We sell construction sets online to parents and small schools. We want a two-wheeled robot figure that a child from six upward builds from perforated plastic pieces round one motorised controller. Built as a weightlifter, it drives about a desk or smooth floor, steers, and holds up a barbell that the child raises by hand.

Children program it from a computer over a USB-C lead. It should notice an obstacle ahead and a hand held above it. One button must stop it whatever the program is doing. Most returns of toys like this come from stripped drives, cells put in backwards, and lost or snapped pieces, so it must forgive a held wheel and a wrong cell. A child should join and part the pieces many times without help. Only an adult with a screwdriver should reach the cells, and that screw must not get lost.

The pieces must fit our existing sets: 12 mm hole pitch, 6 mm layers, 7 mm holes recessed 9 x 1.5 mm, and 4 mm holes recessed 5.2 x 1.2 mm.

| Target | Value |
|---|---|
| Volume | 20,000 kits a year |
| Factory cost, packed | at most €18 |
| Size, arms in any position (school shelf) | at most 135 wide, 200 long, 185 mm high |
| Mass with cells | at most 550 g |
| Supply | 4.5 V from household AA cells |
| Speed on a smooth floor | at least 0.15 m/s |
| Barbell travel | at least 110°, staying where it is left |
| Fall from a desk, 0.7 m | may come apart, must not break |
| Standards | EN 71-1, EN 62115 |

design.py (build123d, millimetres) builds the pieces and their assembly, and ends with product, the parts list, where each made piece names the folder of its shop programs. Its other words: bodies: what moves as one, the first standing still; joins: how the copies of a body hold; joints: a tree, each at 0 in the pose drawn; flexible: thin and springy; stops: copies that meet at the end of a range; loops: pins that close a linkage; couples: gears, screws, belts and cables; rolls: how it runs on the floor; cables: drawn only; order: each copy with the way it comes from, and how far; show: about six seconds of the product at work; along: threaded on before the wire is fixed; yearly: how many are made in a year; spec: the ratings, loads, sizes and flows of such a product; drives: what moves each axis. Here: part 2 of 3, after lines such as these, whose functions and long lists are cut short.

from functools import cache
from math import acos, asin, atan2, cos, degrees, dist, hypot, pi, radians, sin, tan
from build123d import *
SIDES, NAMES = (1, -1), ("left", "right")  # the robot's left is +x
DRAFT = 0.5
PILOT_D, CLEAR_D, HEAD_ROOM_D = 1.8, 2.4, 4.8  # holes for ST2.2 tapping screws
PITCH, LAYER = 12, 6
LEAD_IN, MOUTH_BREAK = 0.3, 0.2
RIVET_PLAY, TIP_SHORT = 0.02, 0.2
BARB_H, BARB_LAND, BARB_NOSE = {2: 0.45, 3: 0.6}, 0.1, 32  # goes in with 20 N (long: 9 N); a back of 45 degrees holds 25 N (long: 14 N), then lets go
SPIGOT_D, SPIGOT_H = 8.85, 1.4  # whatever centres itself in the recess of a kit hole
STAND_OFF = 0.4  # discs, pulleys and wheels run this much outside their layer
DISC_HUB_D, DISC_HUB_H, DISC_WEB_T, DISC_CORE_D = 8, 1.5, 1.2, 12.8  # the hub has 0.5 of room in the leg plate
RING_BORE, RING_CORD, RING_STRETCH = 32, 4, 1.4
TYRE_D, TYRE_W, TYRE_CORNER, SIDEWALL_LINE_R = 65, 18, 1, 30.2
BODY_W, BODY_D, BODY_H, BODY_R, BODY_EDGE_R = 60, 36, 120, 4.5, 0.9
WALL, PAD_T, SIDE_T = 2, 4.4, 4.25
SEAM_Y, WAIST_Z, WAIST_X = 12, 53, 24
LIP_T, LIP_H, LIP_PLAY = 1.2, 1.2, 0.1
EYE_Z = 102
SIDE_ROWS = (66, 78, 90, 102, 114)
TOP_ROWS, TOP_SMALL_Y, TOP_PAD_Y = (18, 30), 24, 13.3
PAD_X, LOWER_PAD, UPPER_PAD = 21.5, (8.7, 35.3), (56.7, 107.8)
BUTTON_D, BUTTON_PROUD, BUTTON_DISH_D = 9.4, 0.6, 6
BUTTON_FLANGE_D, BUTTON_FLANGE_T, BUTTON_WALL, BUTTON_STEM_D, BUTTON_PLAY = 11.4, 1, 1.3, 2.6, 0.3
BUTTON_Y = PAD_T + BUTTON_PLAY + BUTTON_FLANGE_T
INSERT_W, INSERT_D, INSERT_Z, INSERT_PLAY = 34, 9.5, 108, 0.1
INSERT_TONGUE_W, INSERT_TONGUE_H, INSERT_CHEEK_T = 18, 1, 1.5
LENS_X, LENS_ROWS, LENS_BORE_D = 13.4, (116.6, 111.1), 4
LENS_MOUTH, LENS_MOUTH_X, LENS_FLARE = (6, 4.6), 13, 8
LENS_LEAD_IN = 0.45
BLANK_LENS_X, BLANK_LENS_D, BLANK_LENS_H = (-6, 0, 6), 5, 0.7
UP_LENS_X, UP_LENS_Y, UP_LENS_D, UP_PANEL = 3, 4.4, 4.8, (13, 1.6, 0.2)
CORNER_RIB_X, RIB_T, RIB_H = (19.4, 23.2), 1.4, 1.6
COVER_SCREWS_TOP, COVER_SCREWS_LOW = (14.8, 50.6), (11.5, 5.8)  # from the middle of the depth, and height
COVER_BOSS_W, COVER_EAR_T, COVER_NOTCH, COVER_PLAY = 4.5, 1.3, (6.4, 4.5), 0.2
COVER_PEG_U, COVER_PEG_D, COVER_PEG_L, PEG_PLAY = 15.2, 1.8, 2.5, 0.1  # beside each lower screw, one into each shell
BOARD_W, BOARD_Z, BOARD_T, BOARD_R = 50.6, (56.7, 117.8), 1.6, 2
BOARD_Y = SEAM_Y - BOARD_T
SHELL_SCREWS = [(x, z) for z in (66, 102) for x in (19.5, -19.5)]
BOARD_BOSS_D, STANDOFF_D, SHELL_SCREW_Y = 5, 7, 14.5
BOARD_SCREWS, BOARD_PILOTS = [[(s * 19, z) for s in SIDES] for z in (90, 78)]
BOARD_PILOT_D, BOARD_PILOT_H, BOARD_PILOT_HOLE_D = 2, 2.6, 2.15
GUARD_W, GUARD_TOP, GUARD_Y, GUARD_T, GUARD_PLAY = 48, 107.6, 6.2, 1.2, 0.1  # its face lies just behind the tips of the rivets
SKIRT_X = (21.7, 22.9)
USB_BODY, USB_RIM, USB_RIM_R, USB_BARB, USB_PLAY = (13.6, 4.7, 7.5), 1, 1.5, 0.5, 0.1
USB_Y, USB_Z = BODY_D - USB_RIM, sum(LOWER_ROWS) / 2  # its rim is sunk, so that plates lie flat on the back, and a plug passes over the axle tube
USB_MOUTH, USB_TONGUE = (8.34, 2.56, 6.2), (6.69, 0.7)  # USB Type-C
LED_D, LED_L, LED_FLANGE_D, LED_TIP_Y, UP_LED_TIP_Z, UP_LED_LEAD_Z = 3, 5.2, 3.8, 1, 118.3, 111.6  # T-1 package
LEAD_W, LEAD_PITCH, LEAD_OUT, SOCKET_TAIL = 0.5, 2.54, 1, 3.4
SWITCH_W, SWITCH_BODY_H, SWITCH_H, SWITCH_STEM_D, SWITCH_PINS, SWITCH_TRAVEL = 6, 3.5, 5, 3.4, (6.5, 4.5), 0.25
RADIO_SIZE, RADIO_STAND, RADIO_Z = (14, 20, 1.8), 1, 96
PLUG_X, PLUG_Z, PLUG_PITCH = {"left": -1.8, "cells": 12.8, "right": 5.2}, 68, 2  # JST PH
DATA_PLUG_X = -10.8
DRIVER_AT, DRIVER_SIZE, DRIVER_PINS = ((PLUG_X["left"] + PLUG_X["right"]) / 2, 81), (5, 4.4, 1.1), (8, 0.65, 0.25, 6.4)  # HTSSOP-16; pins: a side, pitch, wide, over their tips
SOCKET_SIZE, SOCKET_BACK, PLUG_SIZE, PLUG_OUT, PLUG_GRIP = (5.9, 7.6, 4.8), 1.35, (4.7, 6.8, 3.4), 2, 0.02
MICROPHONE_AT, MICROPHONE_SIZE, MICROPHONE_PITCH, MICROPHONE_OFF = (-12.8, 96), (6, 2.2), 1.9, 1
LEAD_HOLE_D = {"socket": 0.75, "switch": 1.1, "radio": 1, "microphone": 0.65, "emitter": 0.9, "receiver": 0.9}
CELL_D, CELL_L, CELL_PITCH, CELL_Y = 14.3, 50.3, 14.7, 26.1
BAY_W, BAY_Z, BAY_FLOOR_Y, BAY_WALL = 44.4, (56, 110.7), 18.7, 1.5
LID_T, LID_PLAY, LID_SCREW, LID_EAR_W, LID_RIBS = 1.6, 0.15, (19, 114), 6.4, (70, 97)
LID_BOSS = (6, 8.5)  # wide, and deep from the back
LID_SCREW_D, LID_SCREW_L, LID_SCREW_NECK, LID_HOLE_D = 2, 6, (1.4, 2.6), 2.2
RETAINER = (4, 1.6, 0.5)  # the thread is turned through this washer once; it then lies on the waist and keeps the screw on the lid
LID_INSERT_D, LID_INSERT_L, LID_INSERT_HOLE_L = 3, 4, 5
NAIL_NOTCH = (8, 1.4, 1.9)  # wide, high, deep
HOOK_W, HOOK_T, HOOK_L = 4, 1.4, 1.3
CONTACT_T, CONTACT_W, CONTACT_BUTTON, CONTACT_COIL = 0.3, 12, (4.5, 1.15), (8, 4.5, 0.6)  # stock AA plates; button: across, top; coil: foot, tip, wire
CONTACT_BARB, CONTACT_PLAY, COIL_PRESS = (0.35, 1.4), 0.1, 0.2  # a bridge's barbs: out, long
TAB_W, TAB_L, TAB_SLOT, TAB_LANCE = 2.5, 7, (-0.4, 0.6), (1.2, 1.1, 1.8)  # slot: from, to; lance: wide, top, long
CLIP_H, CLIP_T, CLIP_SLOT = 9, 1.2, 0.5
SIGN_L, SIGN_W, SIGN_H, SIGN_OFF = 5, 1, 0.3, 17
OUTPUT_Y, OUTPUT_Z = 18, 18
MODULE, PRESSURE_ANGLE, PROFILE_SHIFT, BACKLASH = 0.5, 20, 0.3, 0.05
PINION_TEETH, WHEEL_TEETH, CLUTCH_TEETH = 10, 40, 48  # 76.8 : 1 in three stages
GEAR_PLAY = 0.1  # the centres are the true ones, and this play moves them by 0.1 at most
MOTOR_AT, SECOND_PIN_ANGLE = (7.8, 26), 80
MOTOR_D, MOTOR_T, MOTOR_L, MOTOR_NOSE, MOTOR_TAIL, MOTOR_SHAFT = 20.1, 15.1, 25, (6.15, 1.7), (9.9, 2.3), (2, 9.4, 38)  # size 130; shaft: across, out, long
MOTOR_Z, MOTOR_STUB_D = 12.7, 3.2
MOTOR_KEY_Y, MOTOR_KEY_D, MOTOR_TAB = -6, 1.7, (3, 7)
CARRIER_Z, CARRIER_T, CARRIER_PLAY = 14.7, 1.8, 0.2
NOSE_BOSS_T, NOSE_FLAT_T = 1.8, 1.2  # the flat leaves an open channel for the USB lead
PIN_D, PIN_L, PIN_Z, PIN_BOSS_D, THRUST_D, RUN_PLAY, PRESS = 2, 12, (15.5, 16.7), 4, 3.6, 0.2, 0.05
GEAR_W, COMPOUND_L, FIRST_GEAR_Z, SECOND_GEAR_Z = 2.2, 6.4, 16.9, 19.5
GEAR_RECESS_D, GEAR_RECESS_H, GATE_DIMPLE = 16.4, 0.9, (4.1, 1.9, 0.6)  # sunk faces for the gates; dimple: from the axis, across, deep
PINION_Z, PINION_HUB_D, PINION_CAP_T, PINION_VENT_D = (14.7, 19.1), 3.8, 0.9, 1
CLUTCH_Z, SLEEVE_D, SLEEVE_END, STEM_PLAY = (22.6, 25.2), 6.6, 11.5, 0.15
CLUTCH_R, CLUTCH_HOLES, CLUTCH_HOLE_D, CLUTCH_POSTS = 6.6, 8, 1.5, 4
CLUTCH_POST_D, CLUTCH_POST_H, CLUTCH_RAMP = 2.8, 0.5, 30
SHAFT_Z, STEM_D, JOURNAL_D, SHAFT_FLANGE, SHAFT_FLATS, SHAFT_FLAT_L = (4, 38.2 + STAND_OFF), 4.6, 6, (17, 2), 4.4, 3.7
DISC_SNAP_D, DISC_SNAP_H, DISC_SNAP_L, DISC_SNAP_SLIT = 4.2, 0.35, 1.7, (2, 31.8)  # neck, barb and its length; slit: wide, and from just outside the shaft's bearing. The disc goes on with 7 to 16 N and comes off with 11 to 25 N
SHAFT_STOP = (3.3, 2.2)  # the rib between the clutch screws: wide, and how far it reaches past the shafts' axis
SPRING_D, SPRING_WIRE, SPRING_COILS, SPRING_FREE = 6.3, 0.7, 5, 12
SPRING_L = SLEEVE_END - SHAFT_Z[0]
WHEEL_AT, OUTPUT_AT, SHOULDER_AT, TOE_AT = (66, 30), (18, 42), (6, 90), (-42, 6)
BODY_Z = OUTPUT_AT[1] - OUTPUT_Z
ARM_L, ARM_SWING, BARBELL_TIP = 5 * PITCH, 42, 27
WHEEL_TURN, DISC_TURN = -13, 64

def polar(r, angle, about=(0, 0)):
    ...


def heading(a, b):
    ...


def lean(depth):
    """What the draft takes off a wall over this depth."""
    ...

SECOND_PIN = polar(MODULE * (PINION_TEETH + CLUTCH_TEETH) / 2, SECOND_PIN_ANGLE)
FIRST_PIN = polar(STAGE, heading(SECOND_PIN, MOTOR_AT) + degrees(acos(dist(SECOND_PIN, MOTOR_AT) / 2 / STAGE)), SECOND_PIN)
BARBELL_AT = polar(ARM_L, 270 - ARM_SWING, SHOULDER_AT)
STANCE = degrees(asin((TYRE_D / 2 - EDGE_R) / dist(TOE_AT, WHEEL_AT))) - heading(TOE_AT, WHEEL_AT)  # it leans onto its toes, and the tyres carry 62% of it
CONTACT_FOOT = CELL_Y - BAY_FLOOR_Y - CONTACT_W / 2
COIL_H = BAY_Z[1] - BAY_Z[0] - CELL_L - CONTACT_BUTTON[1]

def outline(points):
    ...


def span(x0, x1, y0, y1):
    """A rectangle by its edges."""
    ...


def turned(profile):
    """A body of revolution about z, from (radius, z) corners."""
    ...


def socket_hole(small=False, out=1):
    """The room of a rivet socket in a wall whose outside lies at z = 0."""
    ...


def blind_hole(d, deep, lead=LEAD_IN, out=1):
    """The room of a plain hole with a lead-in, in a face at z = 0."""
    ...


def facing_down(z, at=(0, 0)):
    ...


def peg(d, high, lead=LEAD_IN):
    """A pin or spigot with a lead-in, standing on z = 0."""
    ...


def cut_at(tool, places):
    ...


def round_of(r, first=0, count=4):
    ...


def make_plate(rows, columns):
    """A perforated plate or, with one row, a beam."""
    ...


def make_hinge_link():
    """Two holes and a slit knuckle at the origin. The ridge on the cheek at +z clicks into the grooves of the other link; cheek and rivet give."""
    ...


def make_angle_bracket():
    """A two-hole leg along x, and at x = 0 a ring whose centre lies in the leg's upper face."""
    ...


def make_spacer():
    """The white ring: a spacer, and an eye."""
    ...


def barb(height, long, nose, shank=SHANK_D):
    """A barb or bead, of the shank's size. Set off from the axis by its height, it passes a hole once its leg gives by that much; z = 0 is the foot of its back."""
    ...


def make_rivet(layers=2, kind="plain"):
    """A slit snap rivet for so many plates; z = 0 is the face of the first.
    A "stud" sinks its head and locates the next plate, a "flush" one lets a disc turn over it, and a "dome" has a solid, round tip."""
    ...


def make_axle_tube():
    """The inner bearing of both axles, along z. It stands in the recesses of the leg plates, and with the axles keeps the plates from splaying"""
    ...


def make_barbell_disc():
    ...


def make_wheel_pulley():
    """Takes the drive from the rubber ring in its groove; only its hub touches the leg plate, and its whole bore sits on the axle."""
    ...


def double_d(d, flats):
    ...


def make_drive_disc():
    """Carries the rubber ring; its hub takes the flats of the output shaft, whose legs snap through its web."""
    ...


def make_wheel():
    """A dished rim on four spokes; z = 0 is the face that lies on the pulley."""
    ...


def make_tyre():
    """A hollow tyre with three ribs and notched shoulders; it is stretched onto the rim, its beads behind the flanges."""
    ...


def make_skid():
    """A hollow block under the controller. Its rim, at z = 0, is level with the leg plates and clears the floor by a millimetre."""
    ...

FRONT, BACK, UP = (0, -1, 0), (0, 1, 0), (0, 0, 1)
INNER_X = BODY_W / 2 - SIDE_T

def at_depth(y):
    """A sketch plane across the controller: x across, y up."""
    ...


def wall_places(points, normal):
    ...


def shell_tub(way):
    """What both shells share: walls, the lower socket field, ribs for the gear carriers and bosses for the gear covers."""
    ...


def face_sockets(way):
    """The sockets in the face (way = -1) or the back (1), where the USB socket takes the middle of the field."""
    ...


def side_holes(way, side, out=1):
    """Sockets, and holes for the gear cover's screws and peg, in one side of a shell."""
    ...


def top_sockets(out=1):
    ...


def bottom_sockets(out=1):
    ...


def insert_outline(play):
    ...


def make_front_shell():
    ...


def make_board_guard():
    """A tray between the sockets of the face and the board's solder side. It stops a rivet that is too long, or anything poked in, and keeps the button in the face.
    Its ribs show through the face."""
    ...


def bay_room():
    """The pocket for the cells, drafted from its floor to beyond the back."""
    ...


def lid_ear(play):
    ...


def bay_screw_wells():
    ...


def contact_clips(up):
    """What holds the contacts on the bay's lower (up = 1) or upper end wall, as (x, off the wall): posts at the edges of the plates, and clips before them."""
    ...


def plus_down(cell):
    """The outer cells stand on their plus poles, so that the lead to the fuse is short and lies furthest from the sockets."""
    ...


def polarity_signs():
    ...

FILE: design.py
@cache
def make_rear_shell():
    floor, bay_floor, bay_back = at_depth(BODY_D - WALL), at_depth(BAY_FLOOR_Y), BAY_FLOOR_Y - BAY_WALL
    lid_seat, (lid_x, lid_z), (notch_w, notch_h, notch_d) = BODY_D - LID_T, LID_SCREW, NAIL_NOTCH
    bay = span(-BAY_W / 2 - BAY_WALL, BAY_W / 2 + BAY_WALL, BAY_Z[0] - BAY_WALL - 0.1, BAY_Z[1] + BAY_WALL + 0.1)
    with BuildPart() as shell:
        add(shell_tub(1))
        pad = PAD_T + lean(BODY_D - SEAM_Y) - 0.2
        extrude(floor * span(-PAD_X, PAD_X, BODY_H - pad, BODY_H - WALL / 2), BODY_D - WALL - TOP_PAD_Y, dir=FRONT, taper=DRAFT)
        foot = CARRIER_Z - CARRIER_PLAY - RIB_T
        extrude(floor * span(-foot, foot, WALL / 2, pad), BODY_D - WALL - SEAM_Y, dir=FRONT, taper=DRAFT)
        # lips that locate the front shell, and the tongue behind the sensor insert
        seam = at_depth(SEAM_Y)
        for s in SIDES:
            extrude(seam * span(s * INNER_X, s * (INNER_X + LIP_T), WAIST_Z + 1, SIDE_ROWS[-1] - 1), LIP_H, dir=FRONT)
        extrude(seam * span(1 - foot, foot - 1, WALL + LIP_PLAY, WALL + LIP_PLAY + LIP_T), LIP_H, dir=FRONT)
        extrude(seam * span(-INSERT_W / 2, INSERT_W / 2, BODY_H - WALL + 0.1, BODY_H), SEAM_Y - INSERT_D - INSERT_PLAY, dir=FRONT)
        with BuildSketch(seam):  # room for the spacers of the upper lenses
            with Locations(*[(s * LENS_X, LENS_ROWS[0]) for s in SIDES]):
                Circle(LED_FLANGE_D / 2 + LEAD_IN)
        extrude(amount=SEAM_Y - INSERT_D, dir=FRONT, mode=Mode.SUBTRACT)
        # battery bay, skirts that screen the board from the side sockets, standoffs that clamp it, and the boss for the lid's insert
        extrude(floor * bay, BODY_D - WALL - bay_back, dir=FRONT, taper=DRAFT)
        for s in SIDES:
            extrude(at_depth(bay_back) * span(s * SKIRT_X[0], s * SKIRT_X[1], *BAY_Z), bay_back - SEAM_Y - GUARD_PLAY, dir=FRONT, taper=DRAFT)
        with BuildSketch(at_depth(bay_back)):
            with Locations(*SHELL_SCREWS):
                Circle(STANDOFF_D / 2)
        extrude(amount=bay_back - SEAM_Y, dir=FRONT, taper=DRAFT)
        extrude(floor * span(lid_x - LID_BOSS[0] / 2, lid_x + LID_BOSS[0] / 2, BAY_Z[1] + 1, BODY_H - WALL), LID_BOSS[1] - WALL, dir=FRONT, taper=DRAFT)
        extrude(floor * span(lid_x - LID_EAR_W / 2 - 1.2, lid_x + LID_EAR_W / 2 + 1.2, BAY_Z[1] + 1, BODY_H - WALL), 0.6, dir=FRONT)
        extrude(floor * span(-notch_w / 2 - BAY_WALL, notch_w / 2 + BAY_WALL, BAY_Z[1] + 1, BAY_Z[1] + notch_h + BAY_WALL), BAY_WALL, dir=FRONT)
        add(bay_room(), mode=Mode.SUBTRACT)
        extrude(at_depth(BODY_D) * span(-notch_w / 2, notch_w / 2, BAY_Z[1] - 1, BAY_Z[1] + notch_h), notch_d, dir=FRONT, mode=Mode.SUBTRACT)
        extrude(bay_floor * polarity_signs(), SIGN_H, dir=FRONT, mode=Mode.SUBTRACT)
        add(bay_screw_wells(), mode=Mode.SUBTRACT)
        with BuildSketch(at_depth(SHELL_SCREW_Y - WALL)):
            with Locations(*SHELL_SCREWS):
                Circle(CLEAR_D / 2)
        extrude(amount=WALL, both=True, mode=Mode.SUBTRACT)
        extrude(at_depth(lid_seat) * lid_ear(LID_PLAY), LID_T, dir=BACK, mode=Mode.SUBTRACT)
        cut_at(blind_hole(RETAINER[0] + RUN_PLAY, RETAINER[2], 0.1), wall_places([(lid_x, lid_seat, lid_z)], BACK))
        cut_at(blind_hole(LID_INSERT_D, LID_INSERT_HOLE_L, MOUTH_BREAK, 0.1), wall_places([(lid_x, lid_seat - RETAINER[2], lid_z)], BACK))
        # each end wall: a plinth and clips for two contacts, ledges for the lid, and a slot for the single contact's tab
        for z, up in zip(BAY_Z, SIDES):
            deep, clips = z + up * (CLIP_SLOT + CLIP_T), contact_clips(up)
            extrude(bay_floor * span(-BAY_W / 2 - 0.5, BAY_W / 2 + 0.5, z - up * 0.3, deep), CONTACT_FOOT, dir=BACK)
            for face in (clips if up > 0 else clips.mirror(Plane.XZ)).faces():
                extrude(bay_floor * Pos(0, z) * face, CLIP_H, dir=BACK, taper=DRAFT)
            for s in SIDES:
                ledge = span(s * (CELL_PITCH + CONTACT_W / 2 + CONTACT_PLAY + 0.05), s * (BAY_W / 2 + 0.6), z - up * 0.5, deep - up * 0.05)
                extrude(bay_floor * ledge, lid_seat - BAY_FLOOR_Y, dir=BACK, taper=DRAFT)
            slot = span(up * CELL_PITCH - TAB_W / 2 - 0.2, up * CELL_PITCH + TAB_W / 2 + 0.2, z + up * TAB_SLOT[0], z + up * TAB_SLOT[1])
            extrude(at_depth(bay_back) * slot, BAY_WALL + CONTACT_FOOT, dir=BACK, mode=Mode.SUBTRACT)
        for s in SIDES:  # windows for the lid's hooks
            window = span(s * CELL_PITCH / 2 - HOOK_W / 2 - 0.3, s * CELL_PITCH / 2 + HOOK_W / 2 + 0.3, BAY_Z[0] - 2 * BAY_WALL, BAY_Z[0] - lean(BODY_D - BAY_FLOOR_Y) + 0.05)
            extrude(floor * window, BODY_D - WALL - bay_back + 1, dir=FRONT, taper=-DRAFT, mode=Mode.SUBTRACT)
        # the window for the USB socket, and room for its rim and its latches; the pad round it is cored out
        wide, high, rim = USB_BODY[0] / 2 + USB_PLAY, USB_BODY[1] / 2 + USB_PLAY, USB_RIM + USB_PLAY
        with BuildSketch(at_depth(USB_Y)):
            with Locations((0, USB_Z)):
                RectangleRounded(2 * (wide + rim), 2 * (high + rim), USB_RIM_R + 2 * USB_PLAY)
        extrude(amount=USB_RIM, dir=BACK, mode=Mode.SUBTRACT)
        extrude(at_depth(USB_Y) * span(-wide, wide, USB_Z - high, USB_Z + high), WALL, dir=FRONT, mode=Mode.SUBTRACT)
        for room in (span(-wide - WALL, wide + WALL, USB_Z - high, USB_Z + high), span(-wide, wide, *LOWER_PAD)):
            extrude(at_depth(USB_Y - WALL) * room, PAD_T - WALL, dir=FRONT, mode=Mode.SUBTRACT)
        # the rib that stops both output shafts when a disc is pushed on
        stop_w, stop_past = SHAFT_STOP
        extrude(floor * span(-stop_w / 2, stop_w / 2, WALL, OUTPUT_Z + stop_past), BODY_D - WALL - OUTPUT_Y + stop_past, dir=FRONT, taper=DRAFT)
        add([*face_sockets(1), *side_holes(1, 1), *side_holes(1, -1), *top_sockets(), *bottom_sockets()], mode=Mode.SUBTRACT)
    return shell.part


@cache
def make_battery_lid():
    """Hooks under the back wall at its lower edge, and is held by one captive screw, which lifts it as it is undone."""
    inside = BODY_D - LID_T
    with BuildSketch() as shape:
        add(span(-BAY_W / 2, BAY_W / 2, BAY_Z[0] + LID_PLAY, BAY_Z[1] - LID_PLAY))
        fillet(shape.vertices(), 0.8)
        add(lid_ear(0))
    root, toe = BAY_Z[0] + LID_PLAY, BODY_D - WALL - 0.2
    hook = [(inside, root), (inside, root + 1.6), (toe - HOOK_T, root + 1.6), (toe - HOOK_T, root - HOOK_L - 0.3), (toe - 0.5, root - HOOK_L - 0.3), (toe, root)]
    with BuildPart() as lid:
        extrude(at_depth(inside) * shape.sketch, LID_T, dir=BACK)
        for s in SIDES:
            extrude(Plane.YZ.offset(s * CELL_PITCH / 2) * outline(hook), HOOK_W / 2, both=True)
        keeper = span(LID_SCREW[0] - HOOK_W + 1, LID_SCREW[0] + 1, BAY_Z[1] - LID_T, BAY_Z[1])  # lies over the upper bridge contact, as a hook does over the lower
        extrude(at_depth(inside) * keeper, inside - toe + HOOK_T, dir=FRONT)
        for z in LID_RIBS:  # keep the cells down
            extrude(at_depth(inside) * span(2 - BAY_W / 2, BAY_W / 2 - 2, z - LIP_T / 2, z + LIP_T / 2), inside - CELL_Y - CELL_D / 2 - LID_PLAY, dir=FRONT)
        with Locations(*wall_places([(LID_SCREW[0], BODY_D, LID_SCREW[1])], BACK)):
            Hole(LID_HOLE_D / 2)
    return lid.part


@cache
def make_sensor_insert():
    """Black, so that its walls keep each emitter's light from its receiver."""
    back, (panel_w, panel_y, panel_h) = at_depth(INSERT_D), UP_PANEL
    lenses = [(s * LENS_X, z) for s in SIDES for z in LENS_ROWS]
    with BuildPart() as insert:
        extrude(back * insert_outline(0), INSERT_D, dir=FRONT, taper=DRAFT)
        for s in SIDES:  # cheeks behind the shell's face, and a chamber for each lens that looks up
            cheek = span(s * (INSERT_W / 2 - 1), s * (INSERT_W / 2 + INSERT_CHEEK_T), INSERT_Z + 0.3, BODY_H - WALL - 0.1)
            extrude(back * cheek, INSERT_D - WALL - INSERT_PLAY, dir=FRONT, taper=DRAFT)
            chamber = span(s * 0.5, s * (LENS_X - LENS_BORE_D), INSERT_Z + INSERT_TONGUE_H + 1.4, BODY_H - 1.4)
            extrude(back * chamber, INSERT_D - WALL + 0.1, dir=FRONT, taper=DRAFT, mode=Mode.SUBTRACT)
        with BuildSketch(Plane.XZ):
            with Locations(*[(s * LENS_MOUTH_X, z) for s in SIDES for z in LENS_ROWS]):
                SlotOverall(*LENS_MOUTH)
        extrude(amount=-WALL, taper=LENS_FLARE, mode=Mode.SUBTRACT)
        with BuildSketch(at_depth(WALL)):
            with Locations(*lenses):
                Circle(LENS_BORE_D / 2)
        extrude(amount=INSERT_D, dir=BACK, taper=-DRAFT, mode=Mode.SUBTRACT)
        with Locations(*wall_places([(x, INSERT_D, z) for x, z in lenses], BACK)):  # leads each lens in
            Cone(LENS_BORE_D / 2, LENS_BORE_D / 2 + LENS_LEAD_IN, LENS_LEAD_IN, align=(Align.CENTER, Align.CENTER, Align.MAX), mode=Mode.SUBTRACT)
        with BuildSketch(Plane.XZ):
            for x in BLANK_LENS_X:
                with Locations(*[(x, z) for z in LENS_ROWS]):
                    Circle(BLANK_LENS_D / 2)
                add(span(x - BLANK_LENS_D / 2, x + BLANK_LENS_D / 2, INSERT_Z, LENS_ROWS[1]))
        extrude(amount=-BLANK_LENS_H, mode=Mode.SUBTRACT)
        extrude(Pos(0, 0, BODY_H - panel_h) * span(-panel_w / 2, panel_w / 2, panel_y, PITCH), 1, mode=Mode.SUBTRACT)
        with BuildSketch(Plane.XY.offset(BODY_H)):
            with Locations(*[(s * UP_LENS_X, UP_LENS_Y) for s in SIDES]):
                Circle(UP_LENS_D / 2 - 0.1)
        extrude(amount=-WALL, mode=Mode.SUBTRACT)
    return insert.part


@cache
def make_button():
    """z = 0 is the back of its flange. With its stem on the switch the flange is free of the shell, so that no tolerance keeps the switch pressed."""
    r, top, foot = BUTTON_D / 2, BUTTON_Y + BUTTON_PROUD, BUTTON_Y - BOARD_Y + SWITCH_H
    roof, stem, dish = top - WALL, BUTTON_STEM_D / 2, BUTTON_DISH_D / 2
    with BuildPart() as button:
        add(turned([(0, foot), (stem - lean(roof), foot), (stem, roof), (r - BUTTON_WALL - lean(roof), roof), (r - BUTTON_WALL, 0), (BUTTON_FLANGE_D / 2, 0),
                    (BUTTON_FLANGE_D / 2, BUTTON_FLANGE_T), (r, BUTTON_FLANGE_T), (r - lean(top), top - 0.4), (r - 0.4, top), (dish, top), (dish - 0.4, top - 0.3), (0, top - 0.3)]))
    return button.part


# ---------------------------------------------------------------- gearbox


def cover_screws():
    return [(s * u, z - OUTPUT_Z) for u, z in (COVER_SCREWS_TOP, COVER_SCREWS_LOW) for s in SIDES]


def cover_form(inset):
    """The gear cover's outside, or with an inset its room."""
    with BuildPart() as form:
        shape = span(inset - BODY_D / 2, BODY_D / 2 - inset, inset - OUTPUT_Z, WAIST_Z - COVER_PLAY - OUTPUT_Z - inset)
        extrude(Pos(0, 0, WAIST_X) * shape, BODY_W / 2 - WAIST_X - inset, taper=DRAFT)
        fillet(form.edges().group_by(Axis.Z)[-1].sort_by(Axis.Y)[0], BODY_R - inset)
    return form.part


@cache
def make_gear_cover():
    """Closes one gearbox: it bears the output shaft and the outer ends of both pins. Two pegs locate it on the shells,
    and a spigot round the shaft centres the leg plate, so that the ring's force does not shift the plate."""
    outside, top = BODY_W / 2, WAIST_Z - COVER_PLAY - OUTPUT_Z
    floor, ear, (notch_w, notch_h) = Plane.XY.offset(outside - WALL), WAIST_X + COVER_EAR_T, COVER_NOTCH
    sockets = [(s * PITCH, k * PITCH) for s in SIDES for k in (1, 2)]
    with BuildPart() as cover:
        add(cover_form(0))
        add(cover_form(WALL), mode=Mode.SUBTRACT)
        with BuildSketch(floor):
            for s in SIDES:
                with Locations((s * PITCH, 1.5 * PITCH)):
                    SlotCenterToCenter(PITCH, PITCH - 0.6, rotation=90)
        extrude(amount=WALL - PAD_T)
        for s in SIDES:
            extrude(floor * span(s * (BODY_D / 2 - notch_w - 1.4), s * (BODY_D / 2 - 1), top - notch_h - 1.4, top - 1), -(outside - WALL - WAIST_X), taper=DRAFT)
            extrude(Pos(0, 0, ear) * span(s * (BODY_D / 2 - notch_w), s * BODY_D, top - notch_h, top + 1), LAYER, taper=-DRAFT, mode=Mode.SUBTRACT)
        for at, d, end in [(at, STANDOFF_D, WAIST_X) for at in cover_screws()[2:]] + [
                (FIRST_PIN, PIN_BOSS_D + 0.4, FIRST_GEAR_Z + COMPOUND_L + RUN_PLAY), (SECOND_PIN, PIN_BOSS_D + 0.2, SECOND_GEAR_Z + COMPOUND_L + RUN_PLAY),
                ((0, 0), JOURNAL_D + 2 * WALL, CLUTCH_Z[1] + SHAFT_FLANGE[1] + RUN_PLAY)]:
            with BuildSketch(floor):
                with Locations(at):
                    Circle(d / 2)
            extrude(amount=end - outside + WALL, taper=DRAFT)
        for s in SIDES:
            u, v = s * COVER_PEG_U, COVER_SCREWS_LOW[1] - OUTPUT_Z
            extrude(floor * span(s * (COVER_SCREWS_LOW[0] + 1), s * (BODY_D / 2 - 1), v - COVER_PEG_D, v + COVER_PEG_D), WAIST_X - outside + WALL, taper=DRAFT)
            with Locations(facing_down(WAIST_X, (u, v))):
                add(peg(COVER_PEG_D, COVER_PEG_L))
        with Locations((0, 0, outside)):
            add(peg(SPIGOT_D, SPIGOT_H, MOUTH_BREAK))
        for at, z, foot in zip((FIRST_PIN, SECOND_PIN), (FIRST_GEAR_Z, SECOND_GEAR_Z), PIN_Z):
            with BuildSketch(Plane.XY.offset(foot + PIN_L + LEAD_IN)):
                with Locations(at):
                    Circle(PIN_D / 2 + 0.02)
            extrude(amount=-PITCH, taper=-DRAFT, mode=Mode.SUBTRACT)
            with Locations((*at, z + COMPOUND_L + RUN_PLAY)):  # leads the pin in
                Cone(PIN_D / 2 + 2 * LEAD_IN, PIN_D / 2 - 0.1, 2 * LEAD_IN + 0.1, mode=Mode.SUBTRACT)
        with BuildSketch(Plane.XY.offset(ear)):
            with Locations(*cover_screws()[2:]):
                Circle(HEAD_ROOM_D / 2)
        extrude(amount=LAYER, taper=-DRAFT, mode=Mode.SUBTRACT)
        with BuildSketch(Plane.XY.offset(ear)):
            with Locations(*cover_screws()):
                Circle(CLEAR_D / 2)
        extrude(amount=-WALL, mode=Mode.SUBTRACT)
        cut_at(blind_hole(JOURNAL_D + STEM_PLAY, LAYER), [facing_down(CLUTCH_Z[1] + SHAFT_FLANGE[1] + RUN_PLAY)])
        cut_at(socket_hole(), [(x, y, outside) for x, y in sockets])
    return cover.part


@cache
def make_gear_carrier():
    """Holds the nose of one motor and the tail of the other, both pins, and the inner bearing of the clutch.
    Each pin is pressed down to the floor of a boss, on which its gear rides."""
    wide, face = BODY_D / 2 - WALL - CARRIER_PLAY, CARRIER_Z + CARRIER_T
    other, nose, tail = (-MOTOR_AT[0], MOTOR_AT[1]), MOTOR_NOSE[0] / 2 + 0.05, MOTOR_TAIL[0] / 2 + 0.05
    with BuildSketch() as shape:
        add(span(-wide, wide, WALL + 2 * CARRIER_PLAY - OUTPUT_Z, BAY_Z[0] - BAY_WALL - 1.5 * CARRIER_PLAY - OUTPUT_Z))
        for s in SIDES:  # room for the socket fields and their rivets
            add(span(s * (BODY_D / 2 - LAYER), s * BODY_D, LOWER_PAD[0] - 0.4 - OUTPUT_Z, LOWER_PAD[1] + 0.4 - OUTPUT_Z), mode=Mode.SUBTRACT)
        fillet(shape.vertices(), 0.8)
    with BuildPart() as carrier:
        extrude(Pos(0, 0, CARRIER_Z) * shape.sketch, CARRIER_T)
        with BuildSketch(Plane.XY.offset(CARRIER_Z)):
            with Locations(MOTOR_AT):
                Circle(nose + NOSE_BOSS_T)
                with Locations((nose + NOSE_FLAT_T, 0)):
                    Rectangle(WALL, PITCH, align=(Align.MIN, Align.CENTER), mode=Mode.SUBTRACT)
                with Locations((0, MOTOR_KEY_Y)):
                    Circle(WALL)
            with Locations(other):
                Circle(tail + 1.2)
            Circle(SLEEVE_D / 2 + 1.6)
        extrude(amount=MOTOR_Z - CARRIER_Z)
        with Locations(facing_down(MOTOR_Z, (MOTOR_AT[0], MOTOR_AT[1] + MOTOR_KEY_Y))):  # keeps the motor from turning
            add(peg(MOTOR_KEY_D - 0.1, 1.5))
        for at, z, foot in zip((FIRST_PIN, SECOND_PIN), (FIRST_GEAR_Z, SECOND_GEAR_Z), PIN_Z):
            top = z + GEAR_RECESS_H - RUN_PLAY / 2
            with Locations((*at, face)):
                Cylinder(THRUST_D / 2, top - face, align=(Align.CENTER, Align.CENTER, Align.MIN))
            cut_at(blind_hole(PIN_D - PRESS, top - foot, MOUTH_BREAK), [(*at, top)])
        for at, d, deep in ((MOTOR_AT, 2 * nose, MOTOR_NOSE[1]), (other, 2 * tail, CARRIER_Z - MOTOR_Z)):
            cut_at(blind_hole(d, deep), [facing_down(MOTOR_Z, at)])
        with BuildSketch(Plane.XY.offset(MOTOR_Z + MOTOR_NOSE[1])):
            with Locations(MOTOR_AT):
                Circle(nose + 0.45)
            with Locations(other):
                Circle(MOTOR_STUB_D / 2)
        extrude(amount=face - MOTOR_Z - MOTOR_NOSE[1], mode=Mode.SUBTRACT)
        cut_at(blind_hole(SLEEVE_D + 0.1, LAYER), [(0, 0, face)])
    return carrier.part


@cache
def gear_outline(teeth):
    """Involute teeth, one on +x; pinions are shifted out, wheels in by as much."""
    shift = PROFILE_SHIFT if teeth == PINION_TEETH else -PROFILE_SHIFT
    pitch, pressure = MODULE * teeth / 2, radians(PRESSURE_ANGLE)
    base, root, tip = pitch * cos(pressure), pitch - MODULE * (1.25 - shift), pitch + MODULE * min(1 + shift, 1.2)
    thick = MODULE * (pi / 2 + 2 * shift * tan(pressure)) - BACKLASH

    def half(r):
        a = acos(min(1, base / r))
        return degrees(thick / 2 / pitch + tan(pressure) - pressure - tan(a) + a)

    foot = max(base, root + 0.15)
    flank = (foot, (foot + tip) / 2, tip)
    with BuildLine() as tooth:
        Line(polar(root, -half(foot)), polar(foot, -half(foot)))
        ThreePointArc(*[polar(r, -half(r)) for r in flank])
        Line(polar(tip, -half(tip)), polar(tip, half(tip)))
        ThreePointArc(*[polar(r, half(r)) for r in flank[::-1]])
        Polyline(polar(foot, half(foot)), polar(root, half(foot)), polar(root, 360 / teeth - half(foot)))
    return Face(Wire([edge.rotate(Axis.Z, 360 * k / teeth) for k in range(teeth) for edge in tooth.edges()]))


@cache
def make_pinion():
    """Pressed on until the shaft's end meets the floor of its hub; it then stands 0.3 off the motor's nose."""
    teeth, bore = PINION_Z[1] - PINION_Z[0], MOTOR_Z + MOTOR_SHAFT[1] - PINION_Z[0]
    with BuildPart() as pinion:
        extrude(gear_outline(PINION_TEETH), teeth, dir=UP)
        with BuildSketch(Plane.XY.offset(teeth)):
            Circle(PINION_HUB_D / 2)
        extrude(amount=bore + PINION_CAP_T - teeth, taper=DRAFT)
        cut_at(blind_hole(MOTOR_SHAFT[0] - PRESS, bore), [facing_down(0)])
        Cylinder(PINION_VENT_D / 2, 3 * bore, mode=Mode.SUBTRACT)
    return pinion.part


@cache
def make_compound_gear():
    """Its web is sunk: the gate lies there, and the carrier's boss bears on it close to the bore."""
    with BuildPart() as gear:
        extrude(gear_outline(WHEEL_TEETH), GEAR_W, dir=UP)
        extrude(gear_outline(PINION_TEETH), COMPOUND_L, dir=UP)
        Cylinder(GEAR_RECESS_D / 2, 2 * GEAR_RECESS_H, mode=Mode.SUBTRACT)
        cut_at(blind_hole(PIN_D + GEAR_PLAY, COMPOUND_L, MOUTH_BREAK), [facing_down(GEAR_RECESS_H)])
    return gear.part


def clutch_cone(d):
    """A post of the clutch, or its seat: d across at z = 0, and pointing down."""
    return turned([(0, -CLUTCH_POST_H), (d / 2 - CLUTCH_POST_H / tan(radians(CLUTCH_RAMP)), -CLUTCH_POST_H), (d / 2, 0), (0, 0)])


@cache
def make_clutch_gear():
    """Slides on the output shaft; the spring on its sleeve presses its ring of countersunk holes onto the shaft's posts."""
    (back, face), (gate_r, gate_d, gate_h) = CLUTCH_Z, GATE_DIMPLE
    bore = (STEM_D + STEM_PLAY) / 2
    with BuildPart() as gear:
        extrude(Pos(0, 0, back) * gear_outline(CLUTCH_TEETH), face - back, dir=UP)
        add(turned([(0, SLEEVE_END), (SLEEVE_D / 2 - lean(back - SLEEVE_END), SLEEVE_END), (SLEEVE_D / 2, back), (0, back)]))
        add(turned([(0, SLEEVE_END), (bore - lean(face - SLEEVE_END), SLEEVE_END), (bore, face - LEAD_IN), (bore + LEAD_IN, face), (0, face)]), mode=Mode.SUBTRACT)
        with Locations(*[(x, y, face) for x, y in round_of(CLUTCH_R, 0, CLUTCH_HOLES)]):
            Cylinder(CLUTCH_HOLE_D / 2, LAYER, mode=Mode.SUBTRACT)
            add(clutch_cone(CLUTCH_POST_D + 0.04), mode=Mode.SUBTRACT)
        with Locations((*polar(gate_r, 180 / CLUTCH_HOLES), face)):
            Cylinder(gate_d / 2, 2 * gate_h, mode=Mode.SUBTRACT)
    return gear.part


@cache
def make_output_shaft():
    (inner, outer), (flange_d, flange_t), face = SHAFT_Z, SHAFT_FLANGE, CLUTCH_Z[1]
    pilot, middle = PILOT_D / 2, (inner + outer) / 2
    neck, catch, (slit_w, slit_z) = DISC_SNAP_D / 2, outer + DISC_WEB_T + RIVET_PLAY, DISC_SNAP_SLIT
    neck_end = catch + DISC_SNAP_H + BARB_LAND / 2
    with BuildPart() as shaft:
        add(turned([(pilot - lean(middle - inner), middle), (pilot, inner), (STEM_D / 2 - lean(face - inner), inner), (STEM_D / 2, face), (flange_d / 2, face),
                    (flange_d / 2, face + flange_t), (JOURNAL_D / 2, face + flange_t), (JOURNAL_D / 2 - lean(outer - face - flange_t), outer - LEAD_IN),
                    (JOURNAL_D / 2 - 0.4, outer), (neck, outer), (neck, neck_end), (pilot, neck_end)]))
        with Locations(*[(x, y, face) for x, y in round_of(CLUTCH_R, 0, CLUTCH_POSTS)]):
            add(clutch_cone(CLUTCH_POST_D))
        for s in SIDES:
            extrude(Pos(0, 0, outer - SHAFT_FLAT_L) * span(s * SHAFT_FLATS / 2, s * JOURNAL_D, -JOURNAL_D, JOURNAL_D), LAYER, taper=-DRAFT, mode=Mode.SUBTRACT)
        with Locations(*[facing_down(catch, (0, s * DISC_SNAP_H)) for s in SIDES]):  # hold the drive disc
            add(barb(DISC_SNAP_H, DISC_SNAP_L, BARB_NOSE, DISC_SNAP_D))
        with Locations((0, 0, slit_z)):
            Box(PITCH, slit_w, PITCH, align=(Align.CENTER, Align.CENTER, Align.MIN), mode=Mode.SUBTRACT)
    return shaft.part


def tube(outside, bore, length):
    return turned([(bore / 2, 0), (outside / 2, 0), (outside / 2, length), (bore / 2, length)])


@cache
def make_clutch_spring():
    return tube(SPRING_D, SPRING_D - 2 * SPRING_WIRE, SPRING_L)


# ---------------------------------------------------------------- electrics


def in_row(x, z, pitch, count=2):
    return [(x + ((count - 1) / 2 - k) * pitch, z) for k in range(count)]


def board_leads():
    """Where the leads of the optics, switch, radio, microphone and sockets pass the board, as (x, z) of the controller."""
    leads = {f"{name} {kind}": in_row(s * LENS_X, z, LEAD_PITCH) for name, s in zip(NAMES, SIDES) for kind, z in zip(("emitter", "receiver"), LENS_ROWS)}
    leads |= {f"top {kind}": in_row(s * UP_LENS_X, UP_LED_LEAD_Z, LEAD_PITCH) for kind, s in zip(("emitter", "receiver"), SIDES)}
    leads |= {f"{name} socket": in_row(x, PLUG_Z, PLUG_PITCH) for name, x in PLUG_X.items()}
    leads["data socket"] = in_row(DATA_PLUG_X, PLUG_Z, PLUG_PITCH, 4)
    leads["switch"] = [p for s in SIDES for p in in_row(0, EYE_Z + s * SWITCH_PINS[1] / 2, SWITCH_PINS[0])]
    leads["microphone"] = in_row(MICROPHONE_AT[0], MICROPHONE_AT[1] + MICROPHONE_OFF, MICROPHONE_PITCH)
    leads["radio"] = in_row(0, RADIO_Z, LEAD_PITCH, 4)
    return leads


@cache
def make_board():
    """The bare board. Its parts face the battery bay, so its x is the controller's -x, and its y the controller's z."""
    with BuildPart() as board:
        with BuildSketch():
            with Locations((0, sum(BOARD_Z) / 2)):
                RectangleRounded(BOARD_W, BOARD_Z[1] - BOARD_Z[0], BOARD_R)
            with Locations(*SHELL_SCREWS, *BOARD_SCREWS):
                Circle(CLEAR_D / 2, mode=Mode.SUBTRACT)
            with Locations(*BOARD_PILOTS):
                Circle(BOARD_PILOT_HOLE_D / 2, mode=Mode.SUBTRACT)
            for name, leads in board_leads().items():
                with Locations(*[(-x, z) for x, z in leads]):
                    Circle(LEAD_HOLE_D[name.split()[-1]] / 2, mode=Mode.SUBTRACT)
        extrude(amount=BOARD_T)
    return board.part


# ---------------------------------------------------------------- bought parts


def pins(places, z0, z1, wide=LEAD_W):
    with Locations(*[(x, y, (z0 + z1) / 2) for x, y in places]):
        Box(wide, wide, z1 - z0)

@cache
def make_contact(*poles):
    """A stock AA contact: its plate lies on the bay's end wall (z = 0), with its first pole at the origin, the next one toward +x, and the floor toward -y.
    A bridge has barbs on its edges; a single plate has a solder tab, whose lance springs out behind the floor. The coil is drawn as its cone."""
    half, (button_d, button_top), (foot, tip, wire) = CONTACT_W / 2, CONTACT_BUTTON, CONTACT_COIL
    (out, long), (lance_w, lance_top, lance_l) = CONTACT_BARB, TAB_LANCE
    end, catch = (len(poles) - 1) * CELL_PITCH + half, -half - CONTACT_FOOT - BAY_WALL - 0.05
    with BuildSketch() as plate:
        add(span(-half, end, -half, half))
        fillet(plate.vertices(), 0.8)
        if poles[1:]:
            add([outline([(x, -long), (x + s * out, 0), (x, long)][::s]) for x, s in ((end, 1), (-half, -1))])
        else:
            add(span(-TAB_W / 2, TAB_W / 2, -half - TAB_L, 0))
    with BuildPart() as contact:
        extrude(plate.sketch, CONTACT_T, dir=UP)
        for k, pole in enumerate(poles):
            with Locations((k * CELL_PITCH, 0)):
                if pole == "plus":
                    add(turned([(0, CONTACT_T), (button_d / 2, CONTACT_T), (button_d / 2 - 0.6, button_top), (0, button_top)]))
                else:
                    add(turned([(foot / 2 - wire, CONTACT_T), (foot / 2, CONTACT_T), (tip / 2, COIL_H + COIL_PRESS), (tip / 2 - wire, COIL_H + COIL_PRESS)]))
        if not poles[1:]:
            extrude(Plane.YZ * outline([(catch, CONTACT_T), (catch, lance_top), (catch - lance_l, CONTACT_T)]), lance_w / 2, both=True)
    return contact.part


@cache
def make_led_spacer():
    """Stands a front LED square on the board, at its height."""
    high = BOARD_Y - LED_TIP_Y - LED_L
    with BuildPart() as spacer:
        Cylinder(LED_FLANGE_D / 2, high, align=(Align.CENTER, Align.CENTER, Align.MIN))
        Box(LEAD_PITCH + LEAD_W + 0.1, LEAD_W + 0.1, 2 * high, mode=Mode.SUBTRACT)
    return spacer.part


@cache
def make_microphone():
    d, high = MICROPHONE_SIZE
    with BuildPart() as microphone:
        Cylinder(d / 2, high, align=(Align.CENTER, Align.CENTER, Align.MIN))
        pins(in_row(0, MICROPHONE_OFF, MICROPHONE_PITCH), -BOARD_T - LEAD_OUT, 0, 0.4)
    return microphone.part


@cache
def make_led(bent=False):
    """A 3 mm emitter or phototransistor, its flange on z = 0, with leads cut to the board: straight, or bent toward +y."""
    through = SEAM_Y + LEAD_OUT
    leads = in_row(0, 0, LEAD_PITCH)
    with BuildPart() as led:
        add(turned([(0, 0), (LED_FLANGE_D / 2, 0), (LED_FLANGE_D / 2, 1), (LED_D / 2, 1), (LED_D / 2, LED_L), (0, LED_L)]))
        fillet(led.edges().sort_by(Axis.Z)[-1], LED_D / 2 - 0.1)
        knee = UP_LED_LEAD_Z - UP_LED_TIP_Z + LED_L
        pins(leads, knee if bent else LED_TIP_Y + LED_L - through, 0)
        if bent:
            with Locations(*[(x, -LEAD_W / 2, knee) for x, _ in leads]):
                Box(LEAD_W, through - UP_LENS_Y + LEAD_W / 2, LEAD_W, align=(Align.CENTER, Align.MIN, Align.CENTER))
    return led.part


@cache
def make_switch():
    with BuildPart() as switch:
        extrude(span(-SWITCH_W / 2, SWITCH_W / 2, -SWITCH_W / 2, SWITCH_W / 2), SWITCH_BODY_H)
        with Locations((0, 0, SWITCH_BODY_H)):
            Hole(SWITCH_STEM_D / 2 + 0.05, 1 + SWITCH_TRAVEL)
        pins([(a * (SWITCH_PINS[0] / 2 - 0.05), b * SWITCH_PINS[1] / 2) for a in SIDES for b in SIDES], -BOARD_T - LEAD_OUT, 1.5)
    return switch.part


@cache
def make_switch_plunger():
    return turned([(0, SWITCH_BODY_H - 1), (SWITCH_STEM_D / 2, SWITCH_BODY_H - 1), (SWITCH_STEM_D / 2, SWITCH_H), (0, SWITCH_H)])


@cache
def make_radio():
    """A Bluetooth module on a four-pin header at its upper edge."""
    wide, long, thick = RADIO_SIZE
    with BuildPart() as radio:
        extrude(span(-2 * LEAD_PITCH, 2 * LEAD_PITCH, -LEAD_PITCH / 2, LEAD_PITCH / 2), RADIO_STAND)
        extrude(Pos(0, 0, RADIO_STAND) * span(-wide / 2, wide / 2, WALL - long, WALL), 0.8)
        extrude(Pos(0, 0, RADIO_STAND) * span(1 - wide / 2, wide / 2 - 1, LAYER + WALL - long, -WALL), thick)
        pins(in_row(0, 0, LEAD_PITCH, 4), -BOARD_T - LEAD_OUT, 0)
    return radio.part


@cache
def make_motor_driver():
    count, pitch, wide, over = DRIVER_PINS
    with BuildPart() as chip:
        Box(*DRIVER_SIZE, align=(Align.CENTER, Align.CENTER, Align.MIN))
        with GridLocations(pitch, 1, count, 1):
            Box(wide, over, wide, align=(Align.CENTER, Align.CENTER, Align.MIN))
    return chip.part


@cache
def make_plug(ways=2, tight=0):
    """A JST PH plug with its key on top, as it sits in its socket, which opens toward -y."""
    (wide, long, thick), (_, depth, high) = PLUG_SIZE, SOCKET_SIZE
    half, end = (wide + (ways - 2) * PLUG_PITCH) / 2 - tight, SOCKET_BACK - depth - PLUG_OUT
    with BuildPart() as plug:
        extrude(Pos(0, 0, (high - thick) / 2) * span(-half, half, end, end + long), thick)
        extrude(Pos(0, 0, high / 2) * span(-1, 1, end, end + long), high / 2)
    return plug.part


@cache
def make_socket(ways=2):
    """A JST PH socket, side entry."""
    wide, depth, high = SOCKET_SIZE
    half = (wide + (ways - 2) * PLUG_PITCH) / 2
    with BuildPart() as socket:
        extrude(span(-half, half, SOCKET_BACK - depth, SOCKET_BACK), high)
        add(make_plug(ways, PLUG_GRIP), mode=Mode.SUBTRACT)
        pins(in_row(0, 0, PLUG_PITCH, ways), -SOCKET_TAIL, 0)
    return socket.part


@cache
def make_usb_socket():
    """A snap-in panel socket with a USB Type-C mouth; z = 0 is the seat of its rim."""
    (wide, high, deep), catch = USB_BODY, -WALL - 0.05
    with BuildPart() as socket:
        with BuildSketch():
            RectangleRounded(wide + 2 * USB_RIM, high + 2 * USB_RIM, USB_RIM_R)
        extrude(amount=USB_RIM)
        extrude(span(-wide / 2, wide / 2, -high / 2, high / 2), -deep)
        for s in SIDES:
            extrude(Plane.XZ * outline([(s * wide / 2, catch), (s * (wide / 2 + USB_BARB), catch), (s * wide / 2, catch - 3)]), 1.2, both=True)
            extrude(Pos(0, 0, -0.5) * span(s * (wide / 2 - 1.5), s * (wide / 2 - 0.8), -high, high), -deep, mode=Mode.SUBTRACT)
        with BuildSketch(Plane.XY.offset(USB_RIM)):
            SlotOverall(*USB_MOUTH[:2])
            Rectangle(*USB_TONGUE, mode=Mode.SUBTRACT)
        extrude(amount=-USB_MOUTH[2], mode=Mode.SUBTRACT)
    return socket.part


@cache
def make_motor():
    """The can, its face at z = 0."""
    with BuildPart() as motor:
        extrude(double_d(MOTOR_D, MOTOR_T), -MOTOR_L)
        Cylinder(MOTOR_NOSE[0] / 2, 2 * MOTOR_NOSE[1])
        with Locations((0, 0, -MOTOR_L)):
            Cylinder(MOTOR_TAIL[0] / 2, 2 * MOTOR_TAIL[1])
            with Locations(*[(s * MOTOR_TAB[0], MOTOR_TAB[1]) for s in SIDES]):
                Box(1.5, 0.3, 3.4)
        with Locations(*[(0, s * MOTOR_KEY_Y) for s in SIDES]):
            Cylinder(MOTOR_KEY_D / 2, 4, mode=Mode.SUBTRACT)
        with Locations((0, 0, MOTOR_NOSE[1])):
            Hole(MOTOR_SHAFT[0] / 2 + 0.03)
    return motor.part


@cache
def make_rotor():
    d, out, long = MOTOR_SHAFT  # the knurl that bites into the pinion is drawn plain
    return turned([(0, out - long), (d / 2, out - long), (d / 2, out - 0.2), (d / 2 - 0.2, out), (0, out)])


@cache
def make_cell():
    r = CELL_D / 2
    return turned([(0, 0), (r - 0.4, 0), (r, 0.5), (r, CELL_L - 1.7), (r - 0.4, CELL_L - 1.2), (2.55, CELL_L - 1.2), (2.55, CELL_L), (0, CELL_L)])


@cache
def make_pin():
    r = PIN_D / 2
    return turned([(0, 0), (r - 0.2, 0), (r, 0.2), (r, PIN_L - 0.2), (r - 0.2, PIN_L), (0, PIN_L)])


def pan_screw(shank, head_d, head_h):
    """A cross-recessed pan head on a shank, given from its tip up."""
    with BuildPart() as screw:
        add(turned([*shank, (head_d / 2, 0), (head_d / 2, 0.6 * head_h), (head_d / 3, head_h), (0, head_h)]))
        with Locations((0, 0, head_h)):
            Box(2, 0.5, 1.6, mode=Mode.SUBTRACT)
            Box(0.5, 2, 1.6, mode=Mode.SUBTRACT)
    return screw.part


@cache
def make_screw(length):
    """A tapping screw ST2.2."""
    return pan_screw([(0, -length), (0.2, -length), (1.1, 1.8 - length), (1.1, 0)], 4.2, 1.8)


@cache
def make_lid_screw():
    """A captive screw M2, waisted under its head."""
    r, tip, (neck_d, neck_l) = LID_SCREW_D / 2, -LID_SCREW_L, LID_SCREW_NECK
    return pan_screw([(0, tip), (r - 0.25, tip), (r, tip + 0.25), (r, -neck_l), (neck_d / 2, -neck_l), (neck_d / 2, 0)], 4, 1.6)


@cache
def make_lid_insert():
    return turned([(LID_SCREW_D / 2, 0), (LID_SCREW_D / 2, -LID_INSERT_L), (LID_INSERT_D / 2, -LID_INSERT_L), (LID_INSERT_D / 2, 0)])


@cache
def make_lid_retainer():
    return tube(*RETAINER)


@cache
def make_washer():
    return tube(6, 2.7, 0.5)


@cache
def make_ring():
    """The O-ring as it is stretched on its disc."""
    with BuildPart() as ring:
        Torus((RING_BORE + RING_STRETCH + RING_CORD) / 2, RING_CORD / 2)
    return ring.part


# ---------------------------------------------------------------- places

FIGURE = Location((0, WHEEL_AT[0], TYRE_D / 2), (STANCE, 0, 0)) * Location((0, -WHEEL_AT[0], -WHEEL_AT[1]))
BODY = FIGURE * Location((0, 0, BODY_Z))
BARBELL = FIGURE * Location((0, *BARBELL_AT), (-BARBELL_TIP, 0, 0))
BOARD = BODY * Plane((0, BOARD_Y, 0), x_dir=(-1, 0, 0), z_dir=BACK).location
ARM_TURN = 270 - ARM_SWING
LAYERS = [BODY_W / 2 + k * LAYER for k in range(-1, 5)]  # faces of the plates, from the inside of the back plate outward


def across(side, x, at, turn=0, facing=1):
    """A place at x on that side and (y, z) = at; its z points outward (facing = 1) or inward, its x is turned from +y toward +z."""
    return Plane((side * x, *at), x_dir=(0, *polar(1, turn)), z_dir=(side * facing, 0, 0)).location


def both(x, at, turn=0, facing=1):
    """The same place of the figure on both sides."""
    return [FIGURE * across(s, x, at, turn, facing) for s in SIDES]


def layer(k, at, turn=0, facing=1):
    """Places for a plate in the k-th layer outside the controller."""
    return both(LAYERS[k] + LAYER / 2, at, turn, facing)


def running(out, at, turn=0):
    """Places for what turns beside the leg plates, so far out from the inner face of a pulley's layer."""
    return both(LAYERS[2] + STAND_OFF + out, at, turn)


def on_arm(along, ahead=0):
    return polar(ahead, ARM_TURN - 90, polar(along, ARM_TURN, SHOULDER_AT))


def gearbox(side, at=(0, 0), z=0, turn=0, flip=0):
    """The two gearboxes are alike, the one turned half round the upright axis."""
    frame = Plane((0, OUTPUT_Y, OUTPUT_Z), x_dir=(0, side, 0), z_dir=(side, 0, 0)).location
    return BODY * frame * Location((*at, z), (0, 0, turn)) * Location((0, 0, 0), (flip, 0, 0))


def meshed(turn, teeth, at, mate_teeth, mate_at):
    """The turn of a gear whose teeth fall into those of another."""
    line = heading(at, mate_at)
    return line + 180 + 180 / mate_teeth - (turn - line) * teeth / mate_teeth


def in_body(point, normal=UP, x_dir=(1, 0, 0)):
    return BODY * Plane(point, x_dir=x_dir, z_dir=normal).location


def on_bar(x, y, way):
    """A place on the barbell that faces forward (way = -1) or back, its x toward the middle."""
    return BARBELL * Plane((x, way * y, 0), x_dir=(-1 if x > 0 else 1, 0, 0), z_dir=(0, way, 0)).location


def bay_end(cell, top):
    return in_body((cell * CELL_PITCH, CELL_Y, BAY_Z[top]), (0, 0, -1 if top else 1), (-1 if top else 1, 0, 0))


SECOND_TURN = meshed(DISC_TURN, CLUTCH_TEETH, (0, 0), PINION_TEETH, SECOND_PIN)
FIRST_TURN = meshed(SECOND_TURN, WHEEL_TEETH, SECOND_PIN, PINION_TEETH, FIRST_PIN)
PINION_TURN = meshed(FIRST_TURN, WHEEL_TEETH, FIRST_PIN, PINION_TEETH, MOTOR_AT)
WHEEL_RIVET_AT = polar(PITCH, WHEEL_TURN - 90, WHEEL_AT)
LED_BASE_Y, UP_LED_BASE_Z = LED_TIP_Y + LED_L, UP_LED_TIP_Z - LED_L

if __name__ == "__main__":
    rivet, long_rivet = make_rivet(), make_rivet(3)
    stud_rivet, flush_rivet, dome_rivet = make_rivet(kind="stud"), make_rivet(kind="flush"), make_rivet(kind="dome")
    assembly = Compound(children=[
        BODY * make_rear_shell(),  # Rear shell-1
        BODY * make_front_shell(),  # Front shell-1
        BODY * make_battery_lid(),  # Battery lid-1
        BODY * make_sensor_insert(),  # Sensor insert-1
        in_body((0, BUTTON_Y, EYE_Z), FRONT) * make_button(),  # Button-1
        *[in_body((x, SHELL_SCREW_Y, z), BACK) * make_screw(9.5) for x, z in SHELL_SCREWS],  # Shell screw
        in_body((LID_SCREW[0], BODY_D, LID_SCREW[1]), BACK) * make_lid_screw(),  # Lid screw-1
        in_body((LID_SCREW[0], BODY_D - LID_T - RETAINER[2], LID_SCREW[1]), BACK) * make_lid_retainer(),  # Lid retainer-1
        in_body((LID_SCREW[0], BODY_D - LID_T - RETAINER[2], LID_SCREW[1]), BACK) * make_lid_insert(),  # Lid insert-1
        *[gearbox(s) * make_gear_cover() for s in SIDES],  # Gear cover
        *[gearbox(s, at, WAIST_X + COVER_EAR_T) * make_screw(8) for s in SIDES for at in cover_screws()],  # Cover screw
        *[gearbox(s) * make_gear_carrier() for s in SIDES],  # Gear carrier
        *[gearbox(s, MOTOR_AT, MOTOR_Z) * make_motor() for s in SIDES],  # Motor
        *[gearbox(s, MOTOR_AT, MOTOR_Z) * make_rotor() for s in SIDES],  # Rotor
        *[gearbox(s, MOTOR_AT, PINION_Z[0], PINION_TURN) * make_pinion() for s in SIDES],  # Pinion
        *[gearbox(s, at, z) * make_pin() for at, z in zip((FIRST_PIN, SECOND_PIN), PIN_Z) for s in SIDES],  # Gear pin
        *[gearbox(s, FIRST_PIN, FIRST_GEAR_Z, FIRST_TURN) * make_compound_gear() for s in SIDES],  # Compound gear
        *[gearbox(s, SECOND_PIN, SECOND_GEAR_Z, SECOND_TURN) * make_compound_gear() for s in SIDES],  # Compound gear
        *[gearbox(s, turn=DISC_TURN) * make_clutch_gear() for s in SIDES],  # Clutch gear
        *[gearbox(s, turn=DISC_TURN) * make_output_shaft() for s in SIDES],  # Output shaft
        *[gearbox(s, z=SHAFT_Z[0]) * make_clutch_spring() for s in SIDES],  # Clutch spring
        *[gearbox(s, z=SHAFT_Z[0], flip=180) * make_washer() for s in SIDES],  # Clutch washer
        *[gearbox(s, z=SHAFT_Z[0] - 0.5, flip=180) * make_screw(6.5) for s in SIDES],  # Clutch screw
        BOARD * make_board(),  # Board-1
        BOARD * Location((-DRIVER_AT[0], DRIVER_AT[1], BOARD_T)) * make_motor_driver(),  # Motor driver-1
        BODY * make_board_guard(),  # Board guard-1
        *[in_body((x, SEAM_Y, z), BACK) * make_screw(6.5) for x, z in BOARD_SCREWS],  # Board screw
        *[in_body((s * LENS_X, BOARD_Y, z), FRONT) * make_led_spacer() for z in LENS_ROWS for s in SIDES],  # LED spacer
        in_body((MICROPHONE_AT[0], BOARD_Y, MICROPHONE_AT[1]), FRONT) * make_microphone(),  # Microphone-1
        *[in_body((s * LENS_X, LED_BASE_Y, LENS_ROWS[0]), FRONT) * make_led() for s in SIDES],  # Front emitter
        *[in_body((s * LENS_X, LED_BASE_Y, LENS_ROWS[1]), FRONT) * make_led() for s in SIDES],  # Front receiver
        in_body((UP_LENS_X, UP_LENS_Y, UP_LED_BASE_Z)) * make_led(True),  # Top emitter-1
        in_body((-UP_LENS_X, UP_LENS_Y, UP_LED_BASE_Z)) * make_led(True),  # Top receiver-1
        in_body((0, BOARD_Y, EYE_Z), FRONT) * make_switch(),  # Switch-1
        in_body((0, BOARD_Y, EYE_Z), FRONT) * make_switch_plunger(),  # Switch plunger-1
        in_body((0, BOARD_Y, RADIO_Z), FRONT) * make_radio(),  # Radio module-1
        *[BOARD * Location((-x, PLUG_Z, BOARD_T)) * make_socket() for x in PLUG_X.values()],  # Socket
        *[BOARD * Location((-x, PLUG_Z, BOARD_T)) * make_plug() for x in PLUG_X.values()],  # Plug
        BOARD * Location((-DATA_PLUG_X, PLUG_Z, BOARD_T)) * make_socket(4),  # Data socket-1
        BOARD * Location((-DATA_PLUG_X, PLUG_Z, BOARD_T)) * make_plug(4),  # Data plug-1
        in_body((0, USB_Y, USB_Z), BACK) * make_usb_socket(),  # USB socket-1
        bay_end(1, False) * make_contact("plus"),  # Plus contact-1
        *[place * make_contact("plus", "minus") for place in (bay_end(0, True) * Rot(0, 0, 180), bay_end(-1, False))],  # Bridge contact
        bay_end(-1, True) * make_contact("minus"),  # Minus contact-1
        *[in_body((k * CELL_PITCH, CELL_Y, BAY_Z[1] - COIL_H if plus_down(k) else BAY_Z[0] + COIL_H), (0, 0, -1 if plus_down(k) else 1)) * make_cell() for k in (-1, 0, 1)],  # Cell
        FIGURE * make_skid(),  # Skid-1
        *[place * make_plate(3, 7) for place in layer(1, (18, 102), 90)],  # Side plate
        *[place * make_plate(3, 5) for place in layer(0, (54, 78), 90)],  # Back plate
        *[place * make_plate(2, 5) for place in layer(1, (66, 72))],  # Tail plate
        *[place * make_plate(2, 5) for place in layer(2, (42, 84))],  # Rail
        layer(1, (42, 30))[0] * make_plate(5, 7),  # Yellow leg plate-1
        layer(1, (42, 30))[1] * make_plate(5, 7),  # Black leg plate-1
        *[place * make_plate(1, 7) for place in layer(2, (TOE_AT[0] + 3 * PITCH, TOE_AT[1]))],  # Foot
        *[place * make_hinge_link() for place in layer(2, SHOULDER_AT, 90) + layer(3, SHOULDER_AT, ARM_TURN, -1)],  # Hinge link
        *[place * make_plate(2, 5) for place in layer(4, on_arm(3 * PITCH, PITCH / 2), ARM_TURN)],  # Forearm
        *[on_bar(0, -LAYER / 2, way) * make_plate(1, 5) for way in (1, -1)],  # Bar
        *[on_bar(s * LAYERS[2], 1.5 * LAYER, way) * make_angle_bracket() for way in (-1, 1) for s in SIDES],  # Angle bracket
        *[place * make_barbell_disc() for place in layer(2, BARBELL_AT, -BARBELL_TIP)],  # Barbell disc
        *[place * make_spacer() for place in layer(3, BARBELL_AT)],  # Spacer
        *[in_body((s * PITCH, -LAYER / 2, EYE_Z), FRONT) * make_spacer() for s in SIDES],  # Spacer
        *[gearbox(s, z=LAYERS[2] + STAND_OFF + LAYER / 2, turn=DISC_TURN) * make_drive_disc() for s in SIDES],  # Drive disc
        *[place * make_ring() for place in running(LAYER / 2, OUTPUT_AT)],  # Drive ring
        *[place * make_wheel_pulley() for place in running(LAYER / 2, WHEEL_AT, WHEEL_TURN)],  # Wheel pulley
        *[place * make_wheel() for place in running(LAYER, WHEEL_AT, WHEEL_TURN - 45)],  # Wheel
        *[place * make_tyre() for place in running(LAYER + TYRE_W / 2, WHEEL_AT)],  # Tyre
        both(0, WHEEL_AT)[0] * make_axle_tube(),  # Axle tube-1
        *[place * rivet for place in both(LAYERS[2], (6, 138))],  # White rivet
        *[place * rivet for way in (180, 0) for place in both(LAYERS[3], polar(PITCH, way - BARBELL_TIP, BARBELL_AT), 90 - BARBELL_TIP)],  # White rivet
